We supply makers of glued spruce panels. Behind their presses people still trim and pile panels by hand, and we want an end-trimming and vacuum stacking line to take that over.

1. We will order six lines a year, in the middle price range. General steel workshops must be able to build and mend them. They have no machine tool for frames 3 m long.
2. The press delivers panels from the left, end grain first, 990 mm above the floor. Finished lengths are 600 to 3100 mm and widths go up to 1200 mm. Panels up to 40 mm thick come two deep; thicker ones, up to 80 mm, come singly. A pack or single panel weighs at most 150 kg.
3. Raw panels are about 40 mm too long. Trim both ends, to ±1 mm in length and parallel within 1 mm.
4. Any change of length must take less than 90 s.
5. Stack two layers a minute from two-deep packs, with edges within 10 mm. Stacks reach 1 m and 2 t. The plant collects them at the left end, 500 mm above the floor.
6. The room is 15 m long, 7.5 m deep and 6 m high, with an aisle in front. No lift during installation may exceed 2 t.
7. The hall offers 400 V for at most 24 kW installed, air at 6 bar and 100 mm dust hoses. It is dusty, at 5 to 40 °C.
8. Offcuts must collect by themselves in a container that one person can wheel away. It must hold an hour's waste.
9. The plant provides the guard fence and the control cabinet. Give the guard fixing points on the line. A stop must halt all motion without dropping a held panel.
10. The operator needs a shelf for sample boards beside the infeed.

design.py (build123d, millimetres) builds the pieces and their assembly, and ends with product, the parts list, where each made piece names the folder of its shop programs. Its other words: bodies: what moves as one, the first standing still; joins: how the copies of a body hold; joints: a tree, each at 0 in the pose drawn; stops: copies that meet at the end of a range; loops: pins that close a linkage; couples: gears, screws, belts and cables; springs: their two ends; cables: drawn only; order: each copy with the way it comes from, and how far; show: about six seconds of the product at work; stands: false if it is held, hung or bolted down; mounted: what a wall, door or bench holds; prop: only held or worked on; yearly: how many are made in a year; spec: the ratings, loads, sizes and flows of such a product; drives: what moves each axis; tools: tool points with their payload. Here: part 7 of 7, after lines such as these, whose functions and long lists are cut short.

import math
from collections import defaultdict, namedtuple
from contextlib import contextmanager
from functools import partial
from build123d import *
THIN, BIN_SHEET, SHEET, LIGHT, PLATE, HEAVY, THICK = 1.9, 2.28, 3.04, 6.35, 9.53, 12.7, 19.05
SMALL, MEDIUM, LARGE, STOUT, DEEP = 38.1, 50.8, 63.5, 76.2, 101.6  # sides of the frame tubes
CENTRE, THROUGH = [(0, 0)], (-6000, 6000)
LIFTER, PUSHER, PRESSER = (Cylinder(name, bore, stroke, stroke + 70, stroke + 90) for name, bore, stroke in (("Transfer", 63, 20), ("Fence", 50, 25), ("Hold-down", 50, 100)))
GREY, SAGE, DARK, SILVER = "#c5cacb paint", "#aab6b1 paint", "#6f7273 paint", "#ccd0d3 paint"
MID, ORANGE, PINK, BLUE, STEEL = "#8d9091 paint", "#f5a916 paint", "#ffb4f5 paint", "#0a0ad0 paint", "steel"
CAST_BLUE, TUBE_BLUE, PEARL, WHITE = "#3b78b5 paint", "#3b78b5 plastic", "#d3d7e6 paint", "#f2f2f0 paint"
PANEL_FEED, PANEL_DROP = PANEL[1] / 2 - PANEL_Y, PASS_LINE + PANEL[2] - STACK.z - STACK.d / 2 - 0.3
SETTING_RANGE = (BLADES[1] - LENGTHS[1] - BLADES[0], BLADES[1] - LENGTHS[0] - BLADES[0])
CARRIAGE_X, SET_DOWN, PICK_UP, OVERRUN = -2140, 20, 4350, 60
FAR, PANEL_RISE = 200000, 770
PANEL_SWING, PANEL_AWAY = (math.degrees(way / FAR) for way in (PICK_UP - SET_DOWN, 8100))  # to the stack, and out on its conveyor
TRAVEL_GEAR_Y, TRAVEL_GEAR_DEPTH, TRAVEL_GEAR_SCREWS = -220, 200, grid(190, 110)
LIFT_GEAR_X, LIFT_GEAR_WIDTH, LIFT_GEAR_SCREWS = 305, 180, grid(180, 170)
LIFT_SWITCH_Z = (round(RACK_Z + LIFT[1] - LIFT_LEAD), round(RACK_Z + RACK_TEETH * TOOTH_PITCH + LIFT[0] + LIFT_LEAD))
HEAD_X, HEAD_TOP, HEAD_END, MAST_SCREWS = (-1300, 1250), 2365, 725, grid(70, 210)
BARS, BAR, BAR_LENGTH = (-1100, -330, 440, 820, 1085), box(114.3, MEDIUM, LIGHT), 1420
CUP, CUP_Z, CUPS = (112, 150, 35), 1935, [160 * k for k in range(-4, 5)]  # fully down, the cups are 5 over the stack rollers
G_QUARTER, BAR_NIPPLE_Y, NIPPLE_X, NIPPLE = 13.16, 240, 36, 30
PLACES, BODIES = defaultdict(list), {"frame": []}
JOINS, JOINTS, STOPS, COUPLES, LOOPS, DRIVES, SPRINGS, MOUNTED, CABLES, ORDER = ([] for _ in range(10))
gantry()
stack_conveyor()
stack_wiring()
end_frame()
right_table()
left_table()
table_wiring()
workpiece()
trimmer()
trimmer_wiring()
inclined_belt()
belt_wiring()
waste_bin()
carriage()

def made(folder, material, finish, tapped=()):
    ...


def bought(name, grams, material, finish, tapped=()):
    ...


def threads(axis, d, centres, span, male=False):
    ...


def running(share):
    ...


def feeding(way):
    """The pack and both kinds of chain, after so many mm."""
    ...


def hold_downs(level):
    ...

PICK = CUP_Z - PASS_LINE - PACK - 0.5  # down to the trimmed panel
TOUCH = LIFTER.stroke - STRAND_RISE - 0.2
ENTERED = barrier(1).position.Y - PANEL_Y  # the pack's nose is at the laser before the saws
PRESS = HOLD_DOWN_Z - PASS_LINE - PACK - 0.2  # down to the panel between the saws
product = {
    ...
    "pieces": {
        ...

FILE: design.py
        "Idle wheel": made("idle_wheel", "steel C45", "#9aa5a1 paint"),
        "Axle": made("axle", "alloy steel 42CrMo4", STEEL),
        "Side roller": bought("cam follower 40 x 20 with eccentric stud M12", 130, "steel", STEEL),
        "Side roller stud": bought("cam follower 40 x 20 with eccentric stud M12", 85, "steel", STEEL, threads("Z", 12, CENTRE, (-3, -15), male=True)),
        "Travel gearmotor": bought("parallel-shaft gearbox 15:1 with motor 400 V 1.5 kW, brake and encoder", 30000, "cast iron", "#93a19b paint", threads("Z", 10, TRAVEL_GEAR_SCREWS, (0, 20))),
        "Travel rotor": bought("parallel-shaft gearbox 15:1 with motor 400 V 1.5 kW, brake and encoder", 7000, "steel", STEEL),
        "Travel brake": bought("parallel-shaft gearbox 15:1 with motor 400 V 1.5 kW, brake and encoder", 4000, "steel", "blackened steel"),
        "Travel middle shaft": bought("parallel-shaft gearbox 15:1 with motor 400 V 1.5 kW, brake and encoder", 5000, "steel", STEEL),
        "Travel output": bought("parallel-shaft gearbox 15:1 with motor 400 V 1.5 kW, brake and encoder", 8000, "steel", STEEL),
        "Travel encoder": bought("parallel-shaft gearbox 15:1 with motor 400 V 1.5 kW, brake and encoder", 1500, "aluminium", "#12129a paint"),
        "Guide cheek": made("guide_cheek", "mild steel S235", SAGE),
        "Guide plate": made("guide_plate", "mild steel S235", "#c4cdc9 paint"),
        "Guide fork": bought("guide roller 80 x 76, polyurethane, in its fork", 700, "steel", "#b9c0bf paint"),
        "Guide roller": bought("guide roller 80 x 76, polyurethane, in its fork", 1100, "steel", "#f6d60c plastic"),
        "Drop stop post": made("drop_stop_post", "mild steel S235", SAGE),
        "Top stop post": made("top_stop_post", "mild steel S235", SAGE),
        "Lift switch bracket": made("lift_switch_bracket", "mild steel S235", SAGE, threads("Z", 18, [(z - LIFT_SWITCH_Z[0] + 20, 0) for z in LIFT_SWITCH_Z], (9.525 / 2, -9.525 / 2))),
        "Bearing bridge": made("bearing_bridge", "mild steel S235", SAGE),
        "Lift motor plate": made("lift_motor_plate", "mild steel S235", SAGE),
        "Pillow block": bought("pillow block bearing ISO 3228, size 207, bore 31.75, with clamp collar", 1100, "cast iron", "#c9cfd6 paint"),
        "Pillow insert": bought("pillow block bearing ISO 3228, size 207, bore 31.75, with clamp collar", 420, "steel", STEEL),
        "Pinion shaft": made("pinion_shaft", "alloy steel 42CrMo4", STEEL),
        "Pinion": made("pinion", "steel C45", STEEL),
        "Lift gearmotor": bought("bevel gearbox 19:1 with motor 400 V 3 kW, brake and encoder", 42000, "cast iron", "#8b9993 paint", threads("X", 10, LIFT_GEAR_SCREWS, (0, -20))),
        "Lift rotor": bought("bevel gearbox 19:1 with motor 400 V 3 kW, brake and encoder", 12000, "steel", STEEL),
        "Lift brake": bought("bevel gearbox 19:1 with motor 400 V 3 kW, brake and encoder", 7000, "steel", "blackened steel"),
        "Lift output": bought("bevel gearbox 19:1 with motor 400 V 3 kW, brake and encoder", 7000, "steel", STEEL),
        "Lift encoder": bought("bevel gearbox 19:1 with motor 400 V 3 kW, brake and encoder", 2200, "aluminium", "#a4eea4 paint"),
        "Mast": made("mast", "structural steel S355", SAGE),
        "Right mast": made("right_mast", "structural steel S355", SAGE),
        "Mast lid": made("mast_lid", "mild steel S235", SAGE),
        "Mast foot": made("mast_foot", "mild steel S235", SAGE),
        "Rack": made("rack", "steel C45", "#b4b4b2 paint"),
        "Mast cap": made("mast_cap", "mild steel S235", PINK),
        "Mast tie": made("mast_tie", "mild steel S235", PINK),
        "Hose arm": made("hose_arm", "mild steel S235", BLUE),
        "Hose arm cap": made("hose_arm_cap", "mild steel S235", BLUE),
        "Hose arm tab": made("hose_arm_tab", "mild steel S235", BLUE),
        "Head beam": made("head_beam", "mild steel S235", "#9b9e9d paint", threads("Y", G_QUARTER, [(x + NIPPLE_X - HEAD_X[0], 0) for x in BARS], (STOUT / 2, STOUT / 2 - LIGHT))),
        "Vacuum monitor": bought("vacuum switch 24 V with gauge and relief valve, on an O-ring base", 900, "aluminium", "#dfe2f2 plastic"),
        "Hose cuff": bought("hose cuff 32 with worm-drive clip", 60, "PVC", "#b9bcbd plastic"),
        "Head feeler": made("head_feeler", "mild steel S235", SILVER),
        "Head beam cap": made("head_beam_cap", "mild steel S235", "#9b9e9d paint"),
        "Head end tube": made("head_end_tube", "mild steel S235", "#9b9e9d paint"),
        "Head pad": made("head_pad", "mild steel S235", "#9b9e9d paint"),
        "Riser": made("riser", "mild steel S235", SILVER),
        "Hanger post": made("hanger_post", "mild steel S235", "#9b9e9d paint"),
        "Hanger arm": made("hanger_arm", "mild steel S235", "#9b9e9d paint"),
        "Suction bar": made("suction_bar", "aluminium 6063-T6", "#b9bcbd paint", threads("Z", G_QUARTER, [(BAR_LENGTH / 2 + y, 0) for y in CUPS], (-MEDIUM / 2, LIGHT - MEDIUM / 2)) + threads("Z", G_QUARTER, [(BAR_LENGTH / 2 + BAR_NIPPLE_Y, -NIPPLE_X)], (MEDIUM / 2, MEDIUM / 2 - LIGHT))),
        "Bar cap": made("bar_cap", "aluminium 5052-H32", "#b9bcbd paint"),
        "Suction cup": bought("suction plate 150 x 112, foam lip, flow valve, swivel nipple G1/4", 300, "aluminium", "#27382a plastic", threads("Z", G_QUARTER, CENTRE, (CUP[2], CUP[2] + 8), male=True)),
        "Hose nipple": bought("hose nipple G1/4 for hose 13", 22, "brass", "brass", threads("Z", G_QUARTER, CENTRE, (0, -8), male=True)),
        "Spring seat": made("spring_seat", "aluminium 6063-T6", "#3a3b3c paint"),
        "Bar stem": bought("shoulder screw ISO 7379 16 x 140, M12", 265, "steel", "blackened steel", threads("Z", 12, CENTRE, (0, -18), male=True)),
        "Stem bush": made("stem_bush", "phosphor bronze", "bronze"),
        "Bar spring": made("bar_spring", "spring steel", STEEL),
        "Blower leg": made("blower_leg", "mild steel S235", SAGE),
        "Blower plate": made("blower_plate", "mild steel S235", SAGE),
        "Blower": bought("side channel blower with motor 400 V 3 kW, -25 kPa, with filter, non-return valve, reversing valve and silencer", 30000, "aluminium", PEARL),
        "Blower impeller": bought("side channel blower with motor 400 V 3 kW, -25 kPa, with filter, non-return valve, reversing valve and silencer", 12000, "steel", STEEL),
        "Blower filter": bought("side channel blower with motor 400 V 3 kW, -25 kPa, with filter, non-return valve, reversing valve and silencer", 4000, "steel", PEARL),
        "Blower elbow": bought("side channel blower with motor 400 V 3 kW, -25 kPa, with filter, non-return valve, reversing valve and silencer", 600, "PVC", "#f3efe6 plastic"),
        "Blower valve": bought("side channel blower with motor 400 V 3 kW, -25 kPa, with filter, non-return valve, reversing valve and silencer", 9000, "aluminium", "#e2e5f1 paint"),
        "Valve coil": bought("side channel blower with motor 400 V 3 kW, -25 kPa, with filter, non-return valve, reversing valve and silencer", 300, "PA6", "black plastic"),
        "Valve terminal": bought("valve terminal, four 5/3 valves with closed centre and hand override, 24 V, with end-of-stroke pressure sensors, air inlet with hand vent valve, and filter regulator up to 6 bar", 1900, "aluminium", SILVER),
    },
    "bodies": BODIES,
    "joins": JOINS,
    "joints": JOINTS,
    "stops": STOPS,
    "loops": LOOPS,
    "couples": COUPLES,
    "drives": DRIVES,
    "tools": [{"on": "Suction bar-3", "at": [CARRIAGE_X + BARS[2], 0, CUP_Z], "payload_kg": 150}],
    "springs": SPRINGS,
    # Supply, from a cabinet of its own that feeds each terminal box through a floor duct:
    #   400 V three-phase, 63 A, from the main switch; 24 V DC, 10 A, from a power unit; air at 6 bar, from the works' line.
    # Drives, their driver in the cabinet, and the cable that reaches them. Each has a branch of its own:
    # an inverter behind a circuit breaker, with its motor's current as overload limit, or a contactor behind a motor breaker.
    #   travel 1.5 kW, 3.5 A and lift 3 kW, 6.5 A: an inverter each, on 10 and 16 A, with braking resistor, safe torque off and a brake relay;
    #     18 x 2.5 mm2 from the left post's box through the energy chain to the carriage's box, then 7 x 1.5 mm2 to motor and brake;
    #   blower 3 kW, 6.5 A: contactor and motor breaker at 6.5 A, by the same way;
    #   saws 2 x 5.5 kW, 11 A: each a contactor, a motor breaker at 11 A, a thermistor relay and a brake module, 9 x 2.5 mm2 from the trimmer's box,
    #     the left one through the round energy chain;
    #   cross feed 0.75 kW and setting 0.37 kW: inverters on 6 A with brake relays, 7 x 1.5 mm2 from the trimmer's box;
    #   infeed 2 x 0.75 kW, transfer 0.75 kW, stack 2 x 0.37 kW: inverters on 6 A, 4 x 1.5 mm2 from the box on each frame;
    #   waste belts 2 x 0.37 kW: each a contactor and a motor breaker at 1.1 A, 4 x 1.5 mm2 from the right post's box.
    # On 24 V, to inputs and outputs of the controller:
    #   travel and lift encoders, four limit switches, two vacuum monitors, the reversing valve and the head's laser
    #     (height of the stack, touch-down, panel held): screened leads to the carriage's box, then one screened cable in the chain;
    #   the setting and cross feed encoders, in their motors' hybrid cables;
    #   five lasers, by their leads to the nearest box: pack near the fence, pack before the saws, pack's trailing edge at the pick-up place,
    #     place of the left head, and distance of the stack from the end stop;
    #   both valve terminals likewise; their pressure sensors report each cylinder at the end of its stroke;
    #   a stop button in each front post: two channels to the safety relay, which cuts all drives and the coils of the cylinders' valves, and drops the brakes; the blower runs on.
    # Each motor is earthed through its cable, and each frame with a terminal box through an earth boss of its own.
    # Air: the table's valves work the transfer and the fence at 6 bar, the trimmer's the hold-downs at 3 bar, once the pack's nose has passed the laser before the saws.
    # Dust: each hood's spigot takes 700 m3/h into the works' extraction.
    # Blades, chains and gantry are open: the line may run only inside a fence whose gates stay locked until the saws stand.
    # That fence, the cabinet and the desk with its stop button belong to the plant, and are left out
    "cables": CABLES,
    "order": ORDER,
    "stands": False,
    "mounted": MOUNTED,  # the brace feet and the levelling feet are anchored too, and the anchors are left out
    "spec": {"grams": 7500000, "volts": 400, "watts": 24000},
    "show": [
        {"move": {**running(0.1), "setting": SETTING_RANGE[1] - 5, "fence": PUSHER.stroke, "transfer lift": TOUCH, "travel": 1200}, "seconds": 0.8},
        {"move": {**running(0.2), **feeding(ENTERED), "travel": 2000}, "seconds": 0.4},
        {"move": {**running(0.25), **hold_downs(-PRESS), "travel": 2400}, "seconds": 0.2},
        {"move": {**running(0.4), **feeding(PANEL_FEED), "travel": PICK_UP}, "seconds": 1.3},
        {"move": {**running(0.5), "lift": -PICK, "transfer lift": 0, **hold_downs(0)}, "seconds": 0.6},
        {"move": {**running(0.6), "lift": PANEL_RISE - PICK, "panel.slide": PANEL_RISE}, "seconds": 0.6},
        {"move": {**running(0.8), "travel": SET_DOWN, "panel.turn": PANEL_SWING, "fence": 0}, "seconds": 1.3},
        {"move": {**running(0.9), "lift": -PICK - PANEL_DROP, "panel.slide": -PANEL_DROP}, "seconds": 0.8},
        {"move": {**running(1), "lift": -600}, "seconds": 0.5},
    ],
}
